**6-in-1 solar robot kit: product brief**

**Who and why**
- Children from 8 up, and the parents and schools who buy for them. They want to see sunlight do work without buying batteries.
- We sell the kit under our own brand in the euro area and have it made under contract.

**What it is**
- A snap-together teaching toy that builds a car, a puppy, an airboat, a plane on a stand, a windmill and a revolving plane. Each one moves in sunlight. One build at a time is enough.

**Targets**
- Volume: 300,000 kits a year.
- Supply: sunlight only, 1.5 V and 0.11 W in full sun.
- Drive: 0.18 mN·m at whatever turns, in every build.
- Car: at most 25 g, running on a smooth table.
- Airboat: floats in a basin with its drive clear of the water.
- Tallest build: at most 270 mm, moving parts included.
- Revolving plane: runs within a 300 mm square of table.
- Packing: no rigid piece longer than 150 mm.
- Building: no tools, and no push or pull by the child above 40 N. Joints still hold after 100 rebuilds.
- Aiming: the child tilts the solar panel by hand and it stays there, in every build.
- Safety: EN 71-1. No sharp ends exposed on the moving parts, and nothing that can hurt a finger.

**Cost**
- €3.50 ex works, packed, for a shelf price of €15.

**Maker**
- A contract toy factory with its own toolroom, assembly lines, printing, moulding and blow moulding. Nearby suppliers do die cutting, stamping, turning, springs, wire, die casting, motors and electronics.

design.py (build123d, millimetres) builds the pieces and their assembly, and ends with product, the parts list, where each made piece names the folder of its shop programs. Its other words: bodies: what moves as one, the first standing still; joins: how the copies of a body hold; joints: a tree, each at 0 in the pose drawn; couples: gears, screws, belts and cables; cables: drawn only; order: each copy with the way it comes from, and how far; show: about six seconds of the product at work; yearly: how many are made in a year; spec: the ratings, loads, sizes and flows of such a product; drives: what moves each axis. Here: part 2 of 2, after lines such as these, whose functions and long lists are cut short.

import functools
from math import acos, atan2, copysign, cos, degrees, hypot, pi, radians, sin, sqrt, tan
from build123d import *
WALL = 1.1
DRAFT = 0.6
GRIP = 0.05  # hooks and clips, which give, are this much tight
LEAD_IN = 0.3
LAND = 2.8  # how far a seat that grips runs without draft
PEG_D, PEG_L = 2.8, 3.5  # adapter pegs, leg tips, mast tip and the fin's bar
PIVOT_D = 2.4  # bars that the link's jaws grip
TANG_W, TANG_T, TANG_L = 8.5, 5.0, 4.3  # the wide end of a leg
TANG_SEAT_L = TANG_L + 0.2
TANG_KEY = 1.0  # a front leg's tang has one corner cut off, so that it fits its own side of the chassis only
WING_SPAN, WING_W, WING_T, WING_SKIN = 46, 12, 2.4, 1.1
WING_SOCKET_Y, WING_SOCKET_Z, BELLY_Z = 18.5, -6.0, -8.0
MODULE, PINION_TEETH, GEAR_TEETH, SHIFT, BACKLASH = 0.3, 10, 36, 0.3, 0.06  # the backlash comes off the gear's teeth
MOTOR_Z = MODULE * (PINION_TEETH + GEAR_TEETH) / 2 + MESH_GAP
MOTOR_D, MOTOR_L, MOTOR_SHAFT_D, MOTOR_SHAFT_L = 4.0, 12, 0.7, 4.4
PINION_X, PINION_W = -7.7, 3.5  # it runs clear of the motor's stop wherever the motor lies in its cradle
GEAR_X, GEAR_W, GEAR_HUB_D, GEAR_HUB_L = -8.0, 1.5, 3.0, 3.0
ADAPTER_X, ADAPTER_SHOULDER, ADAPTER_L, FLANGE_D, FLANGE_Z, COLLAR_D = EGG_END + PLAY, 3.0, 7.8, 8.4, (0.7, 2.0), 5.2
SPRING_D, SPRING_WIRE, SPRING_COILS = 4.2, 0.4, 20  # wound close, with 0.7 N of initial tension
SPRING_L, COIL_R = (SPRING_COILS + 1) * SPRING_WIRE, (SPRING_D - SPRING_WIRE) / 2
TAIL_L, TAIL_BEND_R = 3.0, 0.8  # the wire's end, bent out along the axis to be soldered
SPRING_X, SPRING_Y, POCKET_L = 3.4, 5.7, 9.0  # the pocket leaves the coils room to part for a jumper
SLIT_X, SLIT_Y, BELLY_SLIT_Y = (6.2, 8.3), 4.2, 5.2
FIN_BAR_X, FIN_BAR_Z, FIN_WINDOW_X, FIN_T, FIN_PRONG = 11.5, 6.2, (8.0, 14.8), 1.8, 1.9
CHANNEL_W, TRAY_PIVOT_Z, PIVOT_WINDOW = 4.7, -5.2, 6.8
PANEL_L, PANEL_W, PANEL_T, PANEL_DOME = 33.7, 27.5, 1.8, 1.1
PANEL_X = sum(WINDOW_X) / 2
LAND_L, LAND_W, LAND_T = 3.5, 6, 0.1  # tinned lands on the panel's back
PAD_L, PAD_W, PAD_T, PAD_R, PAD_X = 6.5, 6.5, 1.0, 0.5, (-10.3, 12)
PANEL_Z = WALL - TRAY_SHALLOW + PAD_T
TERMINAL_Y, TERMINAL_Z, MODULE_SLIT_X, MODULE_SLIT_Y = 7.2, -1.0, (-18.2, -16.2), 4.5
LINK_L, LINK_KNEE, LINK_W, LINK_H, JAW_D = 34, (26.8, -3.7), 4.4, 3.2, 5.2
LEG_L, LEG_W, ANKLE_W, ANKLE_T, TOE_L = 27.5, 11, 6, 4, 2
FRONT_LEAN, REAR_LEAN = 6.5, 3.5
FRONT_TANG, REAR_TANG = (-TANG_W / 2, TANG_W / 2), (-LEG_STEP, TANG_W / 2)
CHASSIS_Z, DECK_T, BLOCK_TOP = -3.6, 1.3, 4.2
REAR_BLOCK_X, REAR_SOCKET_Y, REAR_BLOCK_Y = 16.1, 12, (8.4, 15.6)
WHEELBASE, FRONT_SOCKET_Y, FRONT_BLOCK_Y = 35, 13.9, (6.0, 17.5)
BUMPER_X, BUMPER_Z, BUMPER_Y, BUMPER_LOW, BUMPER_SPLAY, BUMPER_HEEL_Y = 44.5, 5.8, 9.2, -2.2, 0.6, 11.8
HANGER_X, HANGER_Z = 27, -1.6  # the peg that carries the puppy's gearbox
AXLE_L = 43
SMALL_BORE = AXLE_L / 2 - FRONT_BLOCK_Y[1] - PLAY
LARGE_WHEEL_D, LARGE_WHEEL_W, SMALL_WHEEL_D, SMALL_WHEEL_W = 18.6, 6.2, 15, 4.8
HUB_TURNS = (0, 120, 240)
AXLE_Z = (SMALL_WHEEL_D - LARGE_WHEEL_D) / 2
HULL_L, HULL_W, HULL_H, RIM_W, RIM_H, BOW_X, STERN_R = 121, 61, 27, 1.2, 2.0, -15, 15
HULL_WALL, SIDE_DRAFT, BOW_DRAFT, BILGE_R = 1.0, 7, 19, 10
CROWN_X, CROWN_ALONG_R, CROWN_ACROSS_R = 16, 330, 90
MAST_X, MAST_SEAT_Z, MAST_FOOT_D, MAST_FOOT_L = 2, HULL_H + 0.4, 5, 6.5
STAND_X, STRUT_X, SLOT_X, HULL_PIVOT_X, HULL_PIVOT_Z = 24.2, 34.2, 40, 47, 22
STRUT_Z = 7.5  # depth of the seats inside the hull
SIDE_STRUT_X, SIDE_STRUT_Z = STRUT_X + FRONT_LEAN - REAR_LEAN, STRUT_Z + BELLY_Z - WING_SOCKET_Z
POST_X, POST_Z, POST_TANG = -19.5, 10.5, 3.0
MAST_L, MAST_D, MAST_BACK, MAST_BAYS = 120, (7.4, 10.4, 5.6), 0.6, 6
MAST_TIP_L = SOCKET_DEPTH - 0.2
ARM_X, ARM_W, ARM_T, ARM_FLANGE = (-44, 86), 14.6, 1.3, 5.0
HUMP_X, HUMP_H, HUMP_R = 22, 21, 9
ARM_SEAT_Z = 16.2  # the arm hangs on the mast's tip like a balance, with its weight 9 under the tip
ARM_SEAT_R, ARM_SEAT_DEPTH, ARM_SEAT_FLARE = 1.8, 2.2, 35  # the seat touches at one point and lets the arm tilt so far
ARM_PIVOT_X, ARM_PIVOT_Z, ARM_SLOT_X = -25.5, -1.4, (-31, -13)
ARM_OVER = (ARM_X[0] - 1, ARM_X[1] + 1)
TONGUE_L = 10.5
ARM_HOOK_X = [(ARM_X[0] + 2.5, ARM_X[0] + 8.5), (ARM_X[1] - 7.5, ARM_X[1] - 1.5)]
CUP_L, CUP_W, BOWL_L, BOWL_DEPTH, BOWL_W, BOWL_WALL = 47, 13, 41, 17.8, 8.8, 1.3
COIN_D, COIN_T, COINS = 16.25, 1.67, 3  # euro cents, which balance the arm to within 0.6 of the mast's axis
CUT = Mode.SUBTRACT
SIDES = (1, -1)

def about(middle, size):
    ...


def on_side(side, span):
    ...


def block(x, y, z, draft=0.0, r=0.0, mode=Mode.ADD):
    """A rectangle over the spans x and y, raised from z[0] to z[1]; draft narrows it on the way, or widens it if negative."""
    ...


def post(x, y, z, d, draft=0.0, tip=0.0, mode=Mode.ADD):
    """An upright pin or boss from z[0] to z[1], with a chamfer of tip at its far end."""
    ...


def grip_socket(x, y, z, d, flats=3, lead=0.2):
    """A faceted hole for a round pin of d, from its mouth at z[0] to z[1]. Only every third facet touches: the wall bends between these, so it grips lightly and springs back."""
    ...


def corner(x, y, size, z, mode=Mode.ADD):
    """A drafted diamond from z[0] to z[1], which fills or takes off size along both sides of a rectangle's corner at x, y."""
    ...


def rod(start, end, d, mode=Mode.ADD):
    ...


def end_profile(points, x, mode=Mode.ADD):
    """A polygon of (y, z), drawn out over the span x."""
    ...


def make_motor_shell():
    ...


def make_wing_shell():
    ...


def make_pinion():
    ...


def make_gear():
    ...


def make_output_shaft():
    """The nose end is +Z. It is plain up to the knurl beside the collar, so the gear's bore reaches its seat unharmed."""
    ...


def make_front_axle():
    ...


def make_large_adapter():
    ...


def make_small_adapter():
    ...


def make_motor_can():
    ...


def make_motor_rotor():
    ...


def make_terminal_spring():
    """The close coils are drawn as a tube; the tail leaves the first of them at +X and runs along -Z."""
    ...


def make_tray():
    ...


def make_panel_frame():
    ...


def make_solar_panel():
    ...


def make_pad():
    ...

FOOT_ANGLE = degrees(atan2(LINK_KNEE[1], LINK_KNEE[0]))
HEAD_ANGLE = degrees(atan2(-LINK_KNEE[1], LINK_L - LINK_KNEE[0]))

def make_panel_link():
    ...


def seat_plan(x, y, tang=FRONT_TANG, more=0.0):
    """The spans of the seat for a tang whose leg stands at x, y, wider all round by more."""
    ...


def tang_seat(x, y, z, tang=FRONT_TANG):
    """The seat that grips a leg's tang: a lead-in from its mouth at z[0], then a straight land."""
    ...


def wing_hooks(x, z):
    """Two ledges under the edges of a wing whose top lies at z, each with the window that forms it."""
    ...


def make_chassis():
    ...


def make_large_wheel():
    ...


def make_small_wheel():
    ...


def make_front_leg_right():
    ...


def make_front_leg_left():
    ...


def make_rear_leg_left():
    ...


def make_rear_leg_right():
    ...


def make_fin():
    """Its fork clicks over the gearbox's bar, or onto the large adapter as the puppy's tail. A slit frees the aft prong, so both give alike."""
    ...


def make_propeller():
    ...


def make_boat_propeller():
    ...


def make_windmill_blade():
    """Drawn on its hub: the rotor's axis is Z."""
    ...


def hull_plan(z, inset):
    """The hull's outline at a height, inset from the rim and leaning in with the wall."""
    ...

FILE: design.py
@functools.cache
def dome(wall=0.0):
    """The hull's skin, or that skin taken in by wall: a leaning side under a crown that is curved both ways."""
    with BuildPart() as skin:
        loft([hull_plan(z, RIM_W - 0.2 + wall) for z in (-1, HULL_H + 2)], ruled=True)
        keel = Pos(CROWN_X, 0, HULL_H - CROWN_ALONG_R)
        ribs = [keel * Rot(0, turn, 0) * Pos(0, 0, CROWN_ALONG_R - CROWN_ACROSS_R) * Plane.YZ.location for turn in range(-16, 13, 4)]
        loft([rib * Face(Wire.make_circle(CROWN_ACROSS_R - wall)) for rib in ribs], mode=Mode.INTERSECT)
        fillet(skin.faces().sort_by(Axis.Z)[-1].edges(), BILGE_R - wall)
    return skin.part


def make_hull():
    top, slot = HULL_H + 1, about(0, TANG_T + 0.1)
    with BuildPart() as room:
        add(dome(HULL_WALL))
        loft([hull_plan(z, HULL_WALL) for z in (-0.5, RIM_H - HULL_WALL)])  # the rim is a step in the wall
        block((STAND_X - TANG_W / 2 - 1.3, HULL_L), about(0, TANG_T + 2.6), (0, top), -DRAFT, mode=CUT)  # case round the slot keeps the water out
        for side in SIDES:
            y = side * WING_SOCKET_Y
            block(*seat_plan(SIDE_STRUT_X, y, REAR_TANG, WALL), (SIDE_STRUT_Z, top), -DRAFT, mode=CUT)
            for x in seat_plan(SIDE_STRUT_X, y, REAR_TANG, WALL / 2)[0]:
                block(about(x, HULL_WALL), on_side(side, (3, HULL_W)), (SIDE_STRUT_Z + 4, top), -DRAFT, mode=CUT)
            # Posts in the bow that the chassis plugs onto
            y = side * REAR_SOCKET_Y
            block(about(POST_X, TANG_W + 0.8), about(y, TANG_T + 0.8), (POST_Z, top), -DRAFT, mode=CUT)
            block(about(POST_X, TANG_W), about(y, TANG_T), (POST_Z - POST_TANG + LEAD_IN, POST_Z), mode=CUT)
            block(about(POST_X, TANG_W), about(y, TANG_T), (POST_Z - POST_TANG + LEAD_IN, POST_Z - POST_TANG), 40, mode=CUT)
    with BuildPart() as mast_boss:
        post(MAST_X, 0, (HULL_H - 0.9, MAST_SEAT_Z), 8.6, 12)
        post(MAST_X, 0, (MAST_SEAT_Z - MAST_FOOT_L - 1.5, HULL_H - 0.5), MAST_FOOT_D + 2 * WALL, -DRAFT)
        grip_socket(MAST_X, 0, (MAST_SEAT_Z, MAST_SEAT_Z - MAST_FOOT_L - 0.3), MAST_FOOT_D, flats=6, lead=LEAD_IN)
    with BuildPart() as hull:
        add(dome())
        split(bisect_by=Plane.XY)
        extrude(hull_plan(0, 0), RIM_H, dir=(0, 0, 1))
        add(room.part, mode=CUT)
        post(MAST_X, 0, (top, 0), MAST_FOOT_D + WALL, mode=CUT)
        add(mast_boss.part)
        for side in SIDES:
            y, waist = side * WING_SOCKET_Y, SIDE_STRUT_Z + TANG_SEAT_L
            tang_seat(SIDE_STRUT_X, y, (SIDE_STRUT_Z, waist), REAR_TANG)
            block(*seat_plan(SIDE_STRUT_X, y, REAR_TANG), (waist, HULL_H - 5), DRAFT, mode=CUT)
            block(about(POST_X, TANG_W - 2 * WALL), about(side * REAR_SOCKET_Y, TANG_T - 2 * WALL), (POST_Z - POST_TANG, HULL_H - 4.6), DRAFT, mode=CUT)
            corner(POST_X + TANG_W / 2, side * (REAR_SOCKET_Y + TANG_T / 2), TANG_KEY, (POST_Z - POST_TANG, POST_Z), CUT)
        # The slot: the plane's stand plugs in from the dome, the boat's strut from the rim, and the link clips on the bar
        for x, mouth, waist, far in ((STAND_X, HULL_H, HULL_H - TANG_SEAT_L, -1), (STRUT_X, STRUT_Z, STRUT_Z + TANG_SEAT_L, top)):
            tang_seat(x, 0, (mouth, waist))
            block(*seat_plan(x, 0), (waist, far), -DRAFT, mode=CUT)
        block((STAND_X, SLOT_X + 2), slot, (STRUT_Z, -1), -DRAFT, mode=CUT)
        for far in (top, -1):
            block((SLOT_X, HULL_L), about(0, CHANNEL_W), (HULL_PIVOT_Z, far), -DRAFT, mode=CUT)
        rod((HULL_PIVOT_X, -3, HULL_PIVOT_Z), (HULL_PIVOT_X, 3, HULL_PIVOT_Z), PIVOT_D)
    return hull.part


def make_mast():
    """Lies along +X from its collar, with the hollow back toward -Z."""
    foot, belly, neck = (d / 2 for d in MAST_D)
    collar, bay = 1.4, (MAST_L - 6) / MAST_BAYS
    with BuildPart() as mast:
        with BuildSketch():
            with BuildLine():
                flank = ThreePointArc((collar, foot), (MAST_L * 0.47, belly), (MAST_L, neck))
                tip, peg = MAST_L + MAST_TIP_L, MAST_FOOT_D / 2
                Polyline((MAST_L, neck), (MAST_L, PEG_D / 2), (tip - PEG_D / 2, PEG_D / 2))
                RadiusArc((tip - PEG_D / 2, PEG_D / 2), (tip, 0), PEG_D / 2)
                Polyline((tip, 0), (-MAST_FOOT_L, 0), (-MAST_FOOT_L, peg - 0.5), (0.5 - MAST_FOOT_L, peg - 0.06), (-LAND - LEAD_IN, peg),
                         (0, peg), (0, foot + 0.5), (collar, foot + 0.5), (collar, foot))
            make_face()
        revolve(axis=Axis.X)
        with BuildSketch(Plane.XZ):  # the back is flat, so that the bays' walls end in lands
            with BuildLine():
                back = [(x, -MAST_BACK * (flank @ (x / MAST_L)).Y) for x in (collar + 0.5, MAST_L / 2, MAST_L - 0.5)]
                ThreePointArc(*back)
                Polyline(back[2], (MAST_L + 1, -3), (MAST_L, -8), (collar + 0.1, -8), back[0])
            make_face()
        extrude(amount=belly + 1, both=True, mode=CUT)
        for k in range(MAST_BAYS):
            ends = []
            for x, lean in ((3 + k * bay + 0.6, 1), (3 + (k + 1) * bay - 0.6, -1)):
                r = (flank @ (x / MAST_L)).Y
                with BuildSketch(Plane((x, 0, 0), x_dir=(0, 1, 0), z_dir=(1, 0, -0.012 * lean))) as end:
                    half = r * sqrt(1 - MAST_BACK**2) - WALL
                    with Locations((0, r - 1.3)):
                        Trapezoid(2 * half + 0.1, 2 * r, 88.5, align=(Align.CENTER, Align.MAX))
                    fillet(end.vertices().group_by(Axis.Y)[-1], 0.8 * half)
                ends.append(end.sketch)
            loft(ends, ruled=True, mode=CUT)
        block((1.5 - MAST_FOOT_L, -0.2), about(0, 1.6), (-4, 1.2), DRAFT, mode=CUT)
    return mast.part


def arm_line(depth, x):
    """The arm's side outline between the ends x, depth under its top."""
    slope = atan2(HUMP_H, HUMP_X)
    foot = HUMP_X - depth * tan(slope / 2)
    return FilletPolyline((x[0], -depth), (-foot, -depth), (0, HUMP_H - depth / cos(slope)), (foot, -depth), (x[1], -depth),
                          radius=[5 + depth, HUMP_R - depth, 5 + depth])


def under_arm(depth, width, x=ARM_X, mode=Mode.ADD):
    """All that lies more than depth under the arm's top, width across."""
    with BuildSketch(Plane.XZ) as side:
        with BuildLine():
            arm_line(depth, x)
            Polyline((x[0], -depth), (x[0], -HUMP_H), (x[1], -HUMP_H), (x[1], -depth))
        make_face()
    return extrude(side.sketch, width / 2, both=True, mode=mode)


def leaning(width, upright):
    """Keeps what lies inside an end view of the arm: width across over the heights upright, and drafted above and below."""
    (low, high), slope = upright, tan(radians(DRAFT))
    flank = [(width / 2 + (HUMP_H + low) * slope, -HUMP_H), (width / 2, low), (width / 2, high), (width / 2 - (HUMP_H - high) * slope, HUMP_H)]
    end_profile([(s * y, z) for s in SIDES for y, z in flank[::s]], ARM_OVER, Mode.INTERSECT)


def make_arm():
    with BuildPart() as channel:
        under_arm(ARM_T, ARM_W, ARM_OVER)
        leaning(WING_W - GRIP, (-ARM_T - WING_T, -ARM_T))
    with BuildPart() as arm:
        under_arm(0, 2 * ARM_W, ARM_OVER)
        leaning(ARM_W, (-ARM_FLANGE - 2, -ARM_FLANGE - 1))
        block(ARM_X, about(0, 2 * ARM_W), (-ARM_FLANGE - 1, HUMP_H), DRAFT, mode=Mode.INTERSECT)
        under_arm(ARM_FLANGE, 2 * ARM_W, ARM_OVER, CUT)
        fillet(arm.edges().filter_by(lambda e: abs(e.center().Y) > ARM_W / 3 and on_arm_top(e.center())), 0.9)
        add(channel.part, mode=CUT)
        for x in ARM_HOOK_X:
            wing_hooks(x, -ARM_T)
        for x in (ARM_X[0] + TONGUE_L + 0.6, ARM_X[1] - TONGUE_L - 0.6):  # stops for the cup's tongue and the wing
            block(about(x, 1.2), about(0, WING_W + 0.5), (-0.5, -ARM_T - WING_T))
        # Seat that rides on the mast's tip: a cup a little larger than the tip, and a flare
        flare, mouth = radians(ARM_SEAT_FLARE), ARM_SEAT_Z - ARM_SEAT_DEPTH
        rim = (ARM_SEAT_R * cos(flare), ARM_SEAT_Z - ARM_SEAT_R * (1 - sin(flare)))
        lip = rim[0] + (rim[1] - mouth) * tan(flare)
        post(0, 0, (mouth, ARM_SEAT_Z + 0.3), 2 * (lip + WALL), -DRAFT)
        with BuildSketch(Plane.XZ):
            with BuildLine():
                Polyline((0, ARM_SEAT_Z), (0, mouth), (lip, mouth), rim)
                TangentArc((0, ARM_SEAT_Z), rim, tangent=(1, 0))
            make_face()
        revolve(axis=Axis.Z, mode=CUT)
        # Slot and bar for the link, and two holes for the jumpers
        for side in SIDES:
            block(about(ARM_PIVOT_X, 4.4), on_side(side, (CHANNEL_W / 2, CHANNEL_W / 2 + WALL)), (-0.5, ARM_PIVOT_Z - 2))
            post(ARM_X[0] + TONGUE_L + 2.8, side * 4.4, (1, -2), 2.0, mode=CUT)
        block(ARM_SLOT_X, about(0, CHANNEL_W), (-5, HUMP_H), mode=CUT)
        rod((ARM_PIVOT_X, -3, ARM_PIVOT_Z), (ARM_PIVOT_X, 3, ARM_PIVOT_Z), PIVOT_D)
    return arm.part


def on_arm_top(point):
    return point.Z > max(HUMP_H * (1 - abs(point.X) / HUMP_X), 0) - (4 if abs(point.X) < 1 else 0.5)


def bowl(inset, top, mode):
    """The cup's half-round pocket, outside or taken in by inset."""
    middle, half, depth = -CUP_L / 2, BOWL_L / 2, BOWL_DEPTH
    r = (half**2 + depth**2) / (2 * depth)
    with BuildPart() as solid:
        rod((middle, -BOWL_W, r - depth), (middle, BOWL_W, r - depth), 2 * (r - inset))
        block(about(middle, 2 * BOWL_L), about(0, BOWL_W - 2 * inset), (top, -depth - 1), 1, mode=Mode.INTERSECT)
        if not inset:
            fillet(solid.edges().filter_by(lambda e: e.center().Z < -3 and e.length > BOWL_L), 1.0)
    add(solid.part, mode=mode)


def make_balance_cup():
    """Its tongue points along +X, into the arm's short end."""
    with BuildPart() as cup:
        block((-CUP_L, 0), about(0, CUP_W), (-WING_T, 0), DRAFT, r=1.5)
        fillet(cup.edges().group_by(Axis.Z)[-1], 0.8)
        bowl(0, -1, Mode.ADD)
        block((-2, TONGUE_L), about(0, WING_W), (-ARM_T, -ARM_T - WING_T))
        chamfer(cup.edges().group_by(Axis.X)[-1], 0.5)
        bowl(BOWL_WALL, 0.1, CUT)
    return cup.part


def make_coin():
    with BuildPart() as coin:
        Cylinder(COIN_D / 2, COIN_T)
    return coin.part


# ---------------------------------------------------------------- the six builds

BUILDS = ["car", "puppy", "boat", "plane", "windmill", "revolver"]
SITES = {  # where each stands on the floor: x, y and heading
    "car": (-190, 235, -38), "puppy": (-10, 245, 24), "boat": (170, 210, 34),
    "plane": (-165, -140, 44), "windmill": (-8, -185, 55), "revolver": (152, -150, 55)}
PANEL_POSE = {  # rise of the link, and how far the panel's nose dips
    "car": (10.5, 12.5), "puppy": (6.5, 31), "boat": (9.5, 11.5), "plane": (7, 0), "windmill": (12, 0), "revolver": (46, 0)}
# The link is used up to 60 of lift: further on the car and the boat need the long jumpers, and past 90 the puppy, then the car, overbalance.
# The puppy, which hops, runs with its link down on the chassis. The revolving arm tips by 9 for each 10 of lift, and turns on; at 40 a coin less levels it
PANEL_RANGE = {  # from that pose until something meets: of the link, of the panel, and the lift at which the panel swings clear
    "car": ((-2, 175), (-156, 0), 45), "puppy": ((-4, 200), (-40, 117), 45), "boat": ((-7, 123), (-156, 0), 45),
    "plane": ((-26, 77), (-10, 147), 30), "windmill": ((-29, 104), (-15, 142), 0), "revolver": ((-5, 83), (-20, 135), 60)}
PHASE = {"car": 15, "puppy": -130, "boat": 28, "plane": 22, "windmill": 23, "revolver": 25}  # of what the adapters carry
ARM_HEADING = -90

site = {name: Pos(x, y, 0) * Rot(0, 0, heading) for name, (x, y, heading) in SITES.items()}
AFT, NOSE_WAY, TAIL_WAY, LYING = Rot(0, 0, 180), Rot(0, -90, 0), Rot(0, 90, 0), Rot(90, 0, 0)
TIP_UP = Rot(-90, 0, 0)
# A spring is turned so that its tail lies at the top of the gearbox's pocket, or flat on its land under the panel
TAIL_R, TAIL_LAG = hypot(COIL_R, TAIL_BEND_R), degrees(atan2(TAIL_BEND_R, COIL_R))
TAIL_IN_SLIT = Rot(0, 0, 180 + TAIL_LAG)
TAIL_ON_LAND = Rot(0, 0, TAIL_LAG + degrees(acos((PANEL_Z - LAND_T - SPRING_WIRE / 2 - TERMINAL_Z) / TAIL_R)))

hull = {"boat": site["boat"] * Pos(0, 0, MAST_SEAT_Z) * Rot(180, 0, 0), **{name: site[name] for name in BUILDS[3:]}}
chassis = {
    "car": site["car"] * Pos(0, 0, LARGE_WHEEL_D / 2),
    "puppy": site["puppy"] * Pos(0, 0, LEG_L + PEG_L - CHASSIS_Z),
    "boat": site["boat"] * Pos(POST_X + REAR_BLOCK_X, 0, MAST_SEAT_Z - POST_Z - CHASSIS_Z) * AFT}
mast = {name: site[name] * Pos(MAST_X, 0, MAST_SEAT_Z) * NOSE_WAY for name in BUILDS[4:]}
arm = site["revolver"] * Pos(MAST_X, 0, MAST_SEAT_Z + MAST_L + MAST_TIP_L - ARM_SEAT_Z) * Rot(0, 0, ARM_HEADING)
cup = arm * Pos(ARM_X[0], 0, 0)
coins = [cup * Pos(-CUP_L / 2, (k - (COINS - 1) / 2) * COIN_T, BOWL_WALL - BOWL_DEPTH + COIN_D / 2) * LYING for k in range(COINS)]
gearbox = {
    "car": chassis["car"] * Rot(0, 0, 90),
    "puppy": chassis["puppy"] * Pos(HANGER_X, 0, HANGER_Z + BELLY_Z) * Rot(0, 180, 0),
    "boat": site["boat"] * Pos(STRUT_X + FRONT_LEAN, 0, MAST_SEAT_Z - STRUT_Z + LEG_L - BELLY_Z) * AFT,
    "plane": site["plane"] * Pos(STAND_X - FRONT_LEAN, 0, HULL_H + LEG_L - BELLY_Z),
    "windmill": site["windmill"] * Pos(MAST_X, 0, MAST_SEAT_Z + MAST_L - BELLY_Z),
    "revolver": arm * Pos(ARM_X[1] - TONGUE_L + WING_SPAN / 2, 0, -ARM_T) * Rot(0, 0, 90)}

# The link's foot looks along the link; on the car and the boat the panel's nose points back over it
link_foot = {name: place * Pos(BUMPER_X, 0, BUMPER_Z) * AFT for name, place in chassis.items()}
link_foot |= {name: site[name] * Pos(HULL_PIVOT_X, 0, HULL_PIVOT_Z) for name in ("plane", "windmill")}
link_foot["revolver"] = arm * Pos(ARM_PIVOT_X, 0, ARM_PIVOT_Z)
link, module = {}, {}
for name, (rise, dip) in PANEL_POSE.items():
    raised = link_foot[name] * Rot(0, -rise, 0)
    link[name] = raised * (TIP_UP if name == "revolver" else LYING)
    module[name] = raised * Pos(LINK_L, 0, 0) * Rot(0, rise, 0) * Rot(0, 0, 180 * (name in ("car", "boat"))) * Rot(0, dip, 0) * Pos(0, 0, -TRAY_PIVOT_Z)


def on_nose(name, out):
    """A place on the large adapter, with Z along the shaft and X upright but for the phase."""
    return gearbox[name] * Pos(-ADAPTER_X - out, 0, 0) * NOSE_WAY * Rot(0, 0, PHASE[name])


def on_leg_socket(x, y):
    return chassis["puppy"] * Pos(x, y, CHASSIS_Z)


def on_boat(x, y, z):
    return site["boat"] * Pos(x, y, MAST_SEAT_Z - z)


hub = on_nose("windmill", ADAPTER_SHOULDER)

PLACES = {
    "Hull": list(hull.values()),
    "Chassis": list(chassis.values()),
    "Motor shell": list(gearbox.values()),
    "Wing shell": list(gearbox.values()),
    "Motor can": [g * Pos(-MOTOR_L / 2, 0, MOTOR_Z) * NOSE_WAY for g in gearbox.values()],
    "Pinion": [g * Pos(PINION_X, 0, MOTOR_Z) * NOSE_WAY * AFT for g in gearbox.values()],
    "Output shaft": [g * NOSE_WAY for g in gearbox.values()],
    "Gear": [g * Pos(GEAR_X, 0, 0) * NOSE_WAY * Rot(0, 0, 180 / GEAR_TEETH) for g in gearbox.values()],
    "Large adapter": [g * Pos(-ADAPTER_X, 0, 0) * NOSE_WAY for g in gearbox.values()],
    "Small adapter": [g * Pos(ADAPTER_X, 0, 0) * TAIL_WAY for g in gearbox.values()],
    "Terminal spring": [g * Pos(SPRING_X, s * SPRING_Y, SPRING_D / 2) * TAIL_WAY * TAIL_IN_SLIT for g in gearbox.values() for s in SIDES]
    + [m * Pos(PANEL_X - PANEL_L / 2, s * TERMINAL_Y, TERMINAL_Z) * NOSE_WAY * TAIL_ON_LAND for m in module.values() for s in SIDES],
    "Tray": list(module.values()),
    "Pad": [m * Pos(x, 0, PANEL_Z - PAD_T) for m in module.values() for x in PAD_X],
    "Solar panel": [m * Pos(PANEL_X, 0, PANEL_Z) for m in module.values()],
    "Panel link": list(link.values()),
    "Large wheel": [on_nose("car", ADAPTER_SHOULDER), gearbox["car"] * Pos(ADAPTER_X + ADAPTER_SHOULDER, 0, 0) * TAIL_WAY * Rot(0, 0, PHASE["car"]), hub],
    "Front axle": [chassis["car"] * Pos(WHEELBASE, 0, AXLE_Z) * LYING],
    "Small wheel": [chassis["car"] * Pos(WHEELBASE, s * (AXLE_L / 2 - SMALL_BORE), AXLE_Z) * Rot(-90 * s, 0, 0) for s in SIDES],
    "Front leg left": [on_leg_socket(REAR_BLOCK_X, -REAR_SOCKET_Y) * LYING, on_boat(STRUT_X, 0, STRUT_Z) * AFT * TIP_UP],
    "Front leg right": [on_leg_socket(REAR_BLOCK_X, REAR_SOCKET_Y) * AFT * LYING, site["plane"] * Pos(STAND_X, 0, HULL_H) * AFT * TIP_UP],
    "Rear leg left": [on_leg_socket(WHEELBASE, -FRONT_SOCKET_Y) * LYING, on_boat(SIDE_STRUT_X, WING_SOCKET_Y, SIDE_STRUT_Z) * TIP_UP],
    "Rear leg right": [on_leg_socket(WHEELBASE, FRONT_SOCKET_Y) * AFT * LYING, on_boat(SIDE_STRUT_X, -WING_SOCKET_Y, SIDE_STRUT_Z) * AFT * TIP_UP],
    "Fin": [on_nose("puppy", ADAPTER_SHOULDER + FIN_T / 2)]
    + [gearbox[name] * Pos(FIN_BAR_X, 0, FIN_BAR_Z) * LYING for name in ("plane", "revolver")],
    "Propeller": [on_nose(name, FLANGE_Z[1]) for name in ("plane", "revolver")],
    "Boat propeller": [on_nose("boat", FLANGE_Z[1])],
    "Windmill blade": [hub * Rot(0, 0, turn) for turn in HUB_TURNS],
    "Mast": list(mast.values()),
}


def copies(name, shape):
    return [place * shape for place in PLACES[name]]


if __name__ == "__main__":
    assembly = Compound(children=[
        *copies("Hull", make_hull()),  # Hull
        *copies("Chassis", make_chassis()),  # Chassis
        *copies("Motor shell", make_motor_shell()),  # Motor shell
        *copies("Wing shell", make_wing_shell()),  # Wing shell
        *copies("Motor can", make_motor_can()),  # Motor can
        *copies("Motor can", make_motor_rotor()),  # Motor rotor
        *copies("Pinion", make_pinion()),  # Pinion
        *copies("Output shaft", make_output_shaft()),  # Output shaft
        *copies("Gear", make_gear()),  # Gear
        *copies("Large adapter", make_large_adapter()),  # Large adapter
        *copies("Small adapter", make_small_adapter()),  # Small adapter
        *copies("Terminal spring", make_terminal_spring()),  # Terminal spring
        *copies("Tray", make_tray()),  # Tray
        *copies("Pad", make_pad()),  # Pad
        *copies("Solar panel", make_solar_panel()),  # Solar panel
        *copies("Tray", make_panel_frame()),  # Panel frame
        *copies("Panel link", make_panel_link()),  # Panel link
        *copies("Large wheel", make_large_wheel()),  # Large wheel
        *copies("Front axle", make_front_axle()),  # Front axle
        *copies("Small wheel", make_small_wheel()),  # Small wheel
        *copies("Front leg left", make_front_leg_left()),  # Front leg left
        *copies("Front leg right", make_front_leg_right()),  # Front leg right
        *copies("Rear leg left", make_rear_leg_left()),  # Rear leg left
        *copies("Rear leg right", make_rear_leg_right()),  # Rear leg right
        *copies("Fin", make_fin()),  # Fin
        *copies("Propeller", make_propeller()),  # Propeller
        *copies("Boat propeller", make_boat_propeller()),  # Boat propeller
        *copies("Windmill blade", make_windmill_blade()),  # Windmill blade
        *copies("Mast", make_mast()),  # Mast
        arm * make_arm(),  # Arm-1
        cup * make_balance_cup(),  # Balance cup-1
        *[place * make_coin() for place in coins],  # Coin
    ])


# ---------------------------------------------------------------- how it goes together and moves


def at(place, *point):
    return [round(v, 4) for v in (place * Pos(*point)).position]


def way(place, *direction):
    return [round(v, 6) for v in ((place * Pos(*direction)).position - place.position).normalized()]


def put(what, place, direction, travel):
    return {"put": what if isinstance(what, list) else [what], "from": way(place, *direction), "travel": travel}


def hinge(name, on, moves, place, axis, **more):
    return {"name": name, "type": "hinge", "on": on, "moves": moves, "at": at(place, 0, 0, 0), "axis": way(place, *axis), **more}


UP, DOWN, AHEAD, BACK = (0, 0, 1), (0, 0, -1), (1, 0, 0), (-1, 0, 0)
BLADES = [f"Windmill blade-{k + 1}" for k in range(len(HUB_TURNS))]
COIN_NAMES = [f"Coin-{k + 1}" for k in range(COINS)]
PUPPY_LEGS = ["Front leg left-1", "Front leg right-1", "Rear leg left-1", "Rear leg right-1"]
BOAT_LEGS = ["Front leg left-2", "Rear leg left-2", "Rear leg right-2"]
LOADS = {"car": ["Large wheel-1", "Large wheel-2"], "puppy": ["Fin-1"], "boat": ["Boat propeller-1"], "plane": ["Propeller-1"],
         "windmill": ["Large wheel-3", *BLADES], "revolver": ["Propeller-2"]}
LINK_HOLDER = dict(zip(BUILDS, ["Chassis-1", "Chassis-2", "Chassis-3", "Hull-2", "Hull-3", "Arm-1"]))
RATIO = GEAR_TEETH / PINION_TEETH
MOTOR_TORQUE, MOTOR_RPM, MESH_EFFICIENCY = 0.00007, 12000, 0.85  # N m on the panel's 75 mA, which also caps the peak; speed unloaded
OUTPUT_TORQUE = round(MOTOR_TORQUE * RATIO * MESH_EFFICIENCY, 5)

bodies = {"frame": [], "car front axle": ["Front axle-1", "Small wheel-1", "Small wheel-2"], "arm": ["Arm-1", "Balance cup-1", "Fin-3", *COIN_NAMES]}
# Neither has a drive: the floor turns the front wheels, and the propeller's 2.1 mN of thrust turns the arm
joints = [hinge("car front wheels", "frame", "car front axle", PLACES["Front axle"][0], UP),
          hinge("revolve", "frame", "arm", arm * Pos(0, 0, ARM_SEAT_Z - 1.5), UP, lifts_off=True)]
joins, couples, drives, order, fit_link, fit_module = [], [], [], [], {}, {}
for n, name in enumerate(BUILDS, 1):
    g, m, base = gearbox[name], module[name], "arm" if name == "revolver" else "frame"
    shell, wings, can, rotor, pinion, shaft, gear, large, small, tray, panel, frame, lever = (f"{piece}-{n}" for piece in (
        "Motor shell", "Wing shell", "Motor can", "Motor rotor", "Pinion", "Output shaft", "Gear", "Large adapter", "Small adapter",
        "Tray", "Solar panel", "Panel frame", "Panel link"))
    pads, motor_springs = ([f"{piece}-{2 * n - k}" for k in (1, 0)] for piece in ("Pad", "Terminal spring"))
    panel_springs = [f"Terminal spring-{2 * (len(BUILDS) + n) - k}" for k in (1, 0)]
    bodies[base] += [shell, wings, can, *motor_springs]
    bodies[f"{name} output"] = [shaft, gear, large, small, *LOADS[name]]
    bodies[f"{name} rotor"] = [rotor, pinion]
    bodies[f"{name} link"] = [lever]
    bodies[f"{name} panel"] = [tray, panel, frame, *pads, *panel_springs]
    lift_range, tilt_range, clear = PANEL_RANGE[name]
    joints += [
        hinge(f"{name} drive", base, f"{name} output", g, BACK),
        hinge(f"{name} motor", base, f"{name} rotor", g * Pos(0, 0, MOTOR_Z), BACK),
        hinge(f"{name} lift", base, f"{name} link", link_foot[name], (0, -1, 0), range=lift_range, holds_by=[lever, LINK_HOLDER[name]]),
        hinge(f"{name} tilt", f"{name} link", f"{name} panel", m * Pos(0, 0, TRAY_PIVOT_Z), (0, 1, 0), range=tilt_range, after={f"{name} lift": clear}, holds_by=[lever, tray])]
    couples.append({"follows": f"{name} motor", "drive": f"{name} drive", "ratio": -RATIO, "between": [pinion, gear]})
    drives.append({"joint": f"{name} drive", "by": [can, rotor], "rated": OUTPUT_TORQUE, "peak": OUTPUT_TORQUE, "speed": MOTOR_RPM * 6 / RATIO, "brake": False})
    joins += [[a, b, "press"] for a, b in ((wings, shell), (pinion, rotor), (gear, shaft), (large, shaft), (small, shaft), (frame, tray), (LOADS[name][0], large))]
    joins += [[can, shell, "snap"], [lever, tray, "snap"], [lever, LINK_HOLDER[name], "snap"]]  # the link's jaws click on, and still turn
    joins += [[spring, panel, "solder"] for spring in panel_springs]  # by their tails, to the lands on its back
    joins += [[pad, b, "glue"] for pad in pads for b in (tray, panel)]  # the pads are self-adhesive on both faces
    order += [
        {"group": f"{name} motor", "steps": [{"put": [can, rotor]}, put(pinion, g, BACK, 6)]},
        {"group": f"{name} shaft", "steps": [{"put": [shaft]}, put(gear, g, BACK, 18), put(large, g, BACK, 7), put(small, g, AHEAD, 7)]},
        {"group": f"{name} gearbox", "steps": [{"put": [shell]}, put(f"@{name} motor", g, DOWN, 12), put(motor_springs, g, DOWN, 8),
                                               put(f"@{name} shaft", g, DOWN, 8), put(wings, g, DOWN, 10)]},
        {"group": f"{name} cell", "steps": [{"put": [panel]}, put(panel_springs, m, BACK, 6)]},
        {"group": f"{name} module", "steps": [{"put": [tray]}, put(pads, m, UP, 6), put(f"@{name} cell", m, UP, 8), put(frame, m, UP, 8)]}]
    fit_link[name] = put(lever, link[name] * Rot(0, 0, FOOT_ANGLE), AHEAD, 5)
    fit_module[name] = put(f"@{name} module", link[name] * Rot(0, 0, HEAD_ANGLE), AHEAD, 8)

joins += [[a, b, "press"] for a, b in (
    ("Large wheel-2", "Small adapter-1"), ("Small wheel-1", "Front axle-1"), ("Small wheel-2", "Front axle-1"), ("Wing shell-1", "Chassis-1"),
    ("Wing shell-2", "Chassis-2"), *((leg_copy, "Chassis-2") for leg_copy in PUPPY_LEGS),
    ("Chassis-3", "Hull-1"), *((leg_copy, "Hull-1") for leg_copy in BOAT_LEGS), (BOAT_LEGS[0], "Wing shell-3"),
    ("Front leg right-2", "Hull-2"), ("Front leg right-2", "Wing shell-4"),
    ("Mast-1", "Hull-3"), ("Mast-1", "Wing shell-5"), *((blade_copy, "Large wheel-3") for blade_copy in BLADES),
    ("Mast-2", "Hull-4"), ("Wing shell-6", "Arm-1"), ("Balance cup-1", "Arm-1"))]
joins += [["Front axle-1", "Chassis-1", "snap"], ["Fin-2", "Motor shell-4", "snap"], ["Fin-3", "Motor shell-6", "snap"], *([coin_copy, "Balance cup-1", "rests"] for coin_copy in COIN_NAMES),
          *(["Wing shell-3", leg_copy, "rests"] for leg_copy in BOAT_LEGS[1:])]

car, puppy, floor = chassis["car"], chassis["puppy"], Pos()
order += [
    {"put": ["Hull-2"]}, put("Front leg right-2", floor, UP, 8), put("@plane gearbox", floor, UP, 6), put("Fin-2", floor, UP, 8),
    put("Propeller-1", gearbox["plane"], BACK, 8), fit_link["plane"], fit_module["plane"],
    put("Hull-3", floor, UP, 10), put("Mast-1", floor, UP, 10), put("@windmill gearbox", floor, UP, 6),
    {"group": "sails", "steps": [{"put": ["Large wheel-3"]}, *(put(blade_copy, hub, DOWN, 6) for blade_copy in BLADES)]},
    put("@sails", hub, UP, 8), fit_link["windmill"], fit_module["windmill"],
    put("Hull-4", floor, UP, 10), put("Mast-2", floor, UP, 10),
    {"group": "jib", "steps": [{"put": ["Arm-1"]}, put("@revolver gearbox", arm, AHEAD, 14), put("Fin-3", floor, UP, 8), put("Propeller-2", gearbox["revolver"], BACK, 8),
                               put("Balance cup-1", arm, BACK, 14), *(put(coin_copy, floor, UP, 20) for coin_copy in COIN_NAMES), fit_link["revolver"], fit_module["revolver"]]},
    put("@jib", floor, UP, 25),
    put("Hull-1", floor, UP, 10), put("Chassis-3", floor, UP, 20), *(put(leg_copy, floor, UP, 18) for leg_copy in BOAT_LEGS), put("@boat gearbox", floor, UP, 6),
    put("Boat propeller-1", gearbox["boat"], BACK, 10), fit_link["boat"], fit_module["boat"],
    {"group": "front wheels", "steps": [{"put": ["Small wheel-1"]}, put("Front axle-1", car, (0, -1, 0), 6), put("Small wheel-2", car, (0, -1, 0), 6)]},
    {"group": "car", "steps": [{"put": ["Chassis-1"]}, put("@front wheels", car, DOWN, 6), fit_link["car"], put("@car gearbox", car, BACK, 16),
                               put("Large wheel-1", car, (0, -1, 0), 7), put("Large wheel-2", car, (0, 1, 0), 7), fit_module["car"]]},
    put("@car", floor, UP, 10),
    {"group": "puppy", "steps": [{"put": ["Chassis-2"]}, *(put(leg_copy, puppy, DOWN, 8) for leg_copy in PUPPY_LEGS[:2]), put("@puppy gearbox", puppy, DOWN, 10),
                                 *(put(leg_copy, puppy, DOWN, 15) for leg_copy in PUPPY_LEGS[2:]), put("Fin-1", gearbox["puppy"], BACK, 7), fit_link["puppy"], fit_module["puppy"]]},
    put("@puppy", floor, UP, 10)]

# Supply: one rail a build, the panel's 1.5 V at 75 mA, with no switch or driver: shade stops the motor.
# Plus: the panel's land and spring at -Y, a jumper, the gearbox's spring at -Y, red lead, motor. Minus: motor, black lead, spring at +Y, the other jumper, spring and land at +Y.
# Wired so, the output turns clockwise, seen from the nose: the car runs forward and the propeller pulls. The jumpers differ in colour only.
# On the boat, whose gearbox faces aft, they change the poles over, so its propeller turns the other way and pushes; they do so on the puppy too.
# The short jumpers are 90 long with their bared ends, the long ones about 200; their slack lies under the panel or in the hull
# Jumpers are pinched between the coils, and each ends on its spring
PLUS_SIDE = -1
JUMPER_D, LEAD_D = 1.1, 0.4
UNDER_ARM = [(-20, 11.5, 17.5), (-28, 7, 8.5), (-31, 4.5, 1.5), (-29, 4.5, -3.5), (-22.5, 5, -4.5), (-10.5, 4.5, 5.5), (0, 4.5, 10.5), (10.5, 4.5, 5.5), (24, 3.5, -3), (55, 3, -4)]


def pair(route):
    return [[(x, side * y, z) for x, y, z in route] for side in SIDES]


ROUTES = {  # the way of each jumper from the panel to the gearbox, in its build's own frame: green, then white
    "car": ([(-6.5, 12.5, 23.5), (-11, 13, 21), (-16.5, 12, 18), (-17, 9, 14), (-14, 7.2, 12)],
            [(-5, -16, 25), (0, -19, 21.5), (13, -19, 18), (26, -16.5, 16.5), (26, -8.5, 16), (17.5, -5.5, 14), (15, 0, 15), (12.5, 6, 14)]),
    "puppy": pair([(26, 12.5, 50.5), (23.5, 12, 45), (13, 5, 40.5), (5, 7.5, 38), (6, 14, 38.5), (17, 16, 40.5), (23, 14.5, 37), (23.5, 10.5, 32.5), (22, 8.4, 29.8), (19.9, 8, 28.3), (19.7, 8.2, 25.5)]),
    "boat": ([(3, -14, 33.5), (5, -14, 26), (10, -4, 21), (16, 8, 24), (23, 14, 39), (31.5, 12.5, 52)],
             [(3, 14, 33.5), (6, 12, 28), (12, 2, 26.5), (18, -8, 30), (25, -13, 41), (31.5, -12.5, 52)]),
    "plane": pair([(63.5, 9, 23.5), (62, 13, 19), (57.5, 15, 20), (52.5, 10.5, 29), (39, 10.5, 42), (26.5, 14, 58.5)]),
    "windmill": pair([(62, 11, 26.5), (56.5, 11.5, 24), (46, 7, 29.5), (22, 4, 30), (8.5, 2, 38.5), (7.5, 1.2, 60), (8, 1.2, 90), (6.5, 2.4, 128), (9.5, 7, 142.5), (10, 12, 152)]),
    "revolver": (pair(UNDER_ARM)[1] + [(66, -1, -8), (80, 5, -12), (99, 10, -11), (106.5, 7.5, -4.5)],
                 UNDER_ARM + [(68, 3.5, -6.5), (79, 8, -8), (86, 8.5, -4)])}
LEAD_WAY = [(7.6, 1.3, 4.3), (6.2, 2.0, 2.2), (1.5, 2.3, 1.8), (-1.8, 3.8, 2.4), (-1.6, 5.5, 3.8)]


def wire(d, finish, stops):
    """A cable through (body, point), running on smoothly at each."""
    spots = [Vector(point) for _, point in stops]
    runs = [(b - a).normalized() for a, b in zip(spots, spots[1:])]
    headings = [(a + b).normalized() for a, b in zip([runs[0], *runs], [*runs, runs[-1]])]
    return {"d": d, "finish": finish, "through": [[body, point, [round(v, 3) for v in heading]] for (body, point), heading in zip(stops, headings)]}


cables, turning = [], {}
for name in BUILDS:
    g, m, base = gearbox[name], module[name], "arm" if name == "revolver" else "frame"
    for route, colour in zip(ROUTES[name], ("green", "white")):
        free = [at(arm if name == "revolver" else site[name], *point) for point in route]
        near, far = (min(SIDES, key=lambda s: (Vector(at(place, 0, s, 0)) - Vector(end)).length) for place, end in ((m, free[0]), (g, free[-1])))
        coil = SPRING_D / 2 * sqrt(0.5)
        start = at(m, sum(MODULE_SLIT_X) / 2, near * (TERMINAL_Y + coil), TERMINAL_Z - coil)
        end = at(g, sum(SLIT_X) / 2, far * (SPRING_Y + SPRING_D / 2), SPRING_D / 2)
        cables.append(wire(JUMPER_D, f"{colour} plastic", [(f"{name} panel", start), *((base, point) for point in free), (base, end)]))
        turning[name] = -near * far  # about the output's axis, which points out of the nose
    for side, colour in ((PLUS_SIDE, "red"), (-PLUS_SIDE, "black")):
        lead = [(MOTOR_L / 2, 0.9, MOTOR_Z - 0.6), *LEAD_WAY, (SPRING_X - TAIL_L, SPRING_Y, SPRING_D / 2 + TAIL_R)]
        cables.append(wire(LEAD_D, f"{colour} plastic", [(base, at(g, x, side * y, z)) for x, y, z in lead]))

sun_up = {"car lift": 25, "puppy tilt": 20, "boat lift": 20, "plane lift": 35, "windmill lift": 55, "revolver tilt": -15}
RUN = {"car": 1440, "puppy": 1800, "boat": 1800, "plane": 1800, "windmill": 720, "revolver": 1800}
running = {f"{name} drive": turning[name] * RUN[name] for name in BUILDS}
running |= {"car front wheels": running["car drive"] * LARGE_WHEEL_D / SMALL_WHEEL_D, "revolve": 360 * turning["revolver"]}

WHITE, GREEN = "#efece2 plastic", "#0fa848 plastic"
MOTOR = "coreless DC motor 4 x 12, 1.2 V, 12000 rpm"


def made(names, material, finish):
    return {name: {"folder": name.lower().replace(" ", "_"), "material": material, "finish": finish} for name in names}


product = {
    "name": "6-in-1 solar robot kit",
    "yearly": 300000,  # kits; a kit has one gearbox, module, hull and chassis and makes one build at a time, but all six stand here
    "pieces": {
        **made(["Hull", "Chassis", "Motor shell", "Wing shell", "Large adapter", "Small adapter", "Panel frame", "Panel link", "Arm", "Balance cup"], "ABS", WHITE),
        **made(["Tray", "Large wheel", "Small wheel", "Front leg left", "Front leg right", "Rear leg left", "Rear leg right", "Fin", "Propeller",
                "Boat propeller", "Windmill blade", "Mast"], "ABS", GREEN),
        **made(["Pinion", "Gear"], "acetal (POM)", "white plastic"),
        **made(["Output shaft", "Front axle"], "steel C45", "nickel"),
        **made(["Terminal spring"], "spring steel", "nickel"),
        **made(["Pad"], "foam", "white foam"),
        "Motor can": {"bought": MOTOR, "material": "steel", "finish": "nickel", "grams": 0.7},
        "Motor rotor": {"bought": MOTOR, "material": "steel", "finish": "steel", "grams": 0.04},
        "Solar panel": {"bought": "resin-coated solar panel 33.7 x 27.5, 1.5 V 75 mA, with two solder lands on its back", "finish": "#2b2d31 plastic", "grams": 3.2},
        "Coin": {"bought": "1 euro cent coin", "material": "steel", "finish": "copper", "grams": 2.3}},  # the user's own, not sold with the kit
    "bodies": bodies,
    "joins": joins,
    "joints": joints,
    "couples": couples,
    "drives": drives,
    "cables": cables,
    "order": order,
    "show": [{"move": sun_up, "seconds": 1.2}, {"move": running, "seconds": 5, "steady": True}, {"move": dict.fromkeys(sun_up, 0), "seconds": 1}],
    "spec": {"grams": 195.4,
             "volts": 1.5, "watts": 0.11, "loads": [{"joint": f"{name} drive", "newton_metres": 0.00018} for name in BUILDS]},
}
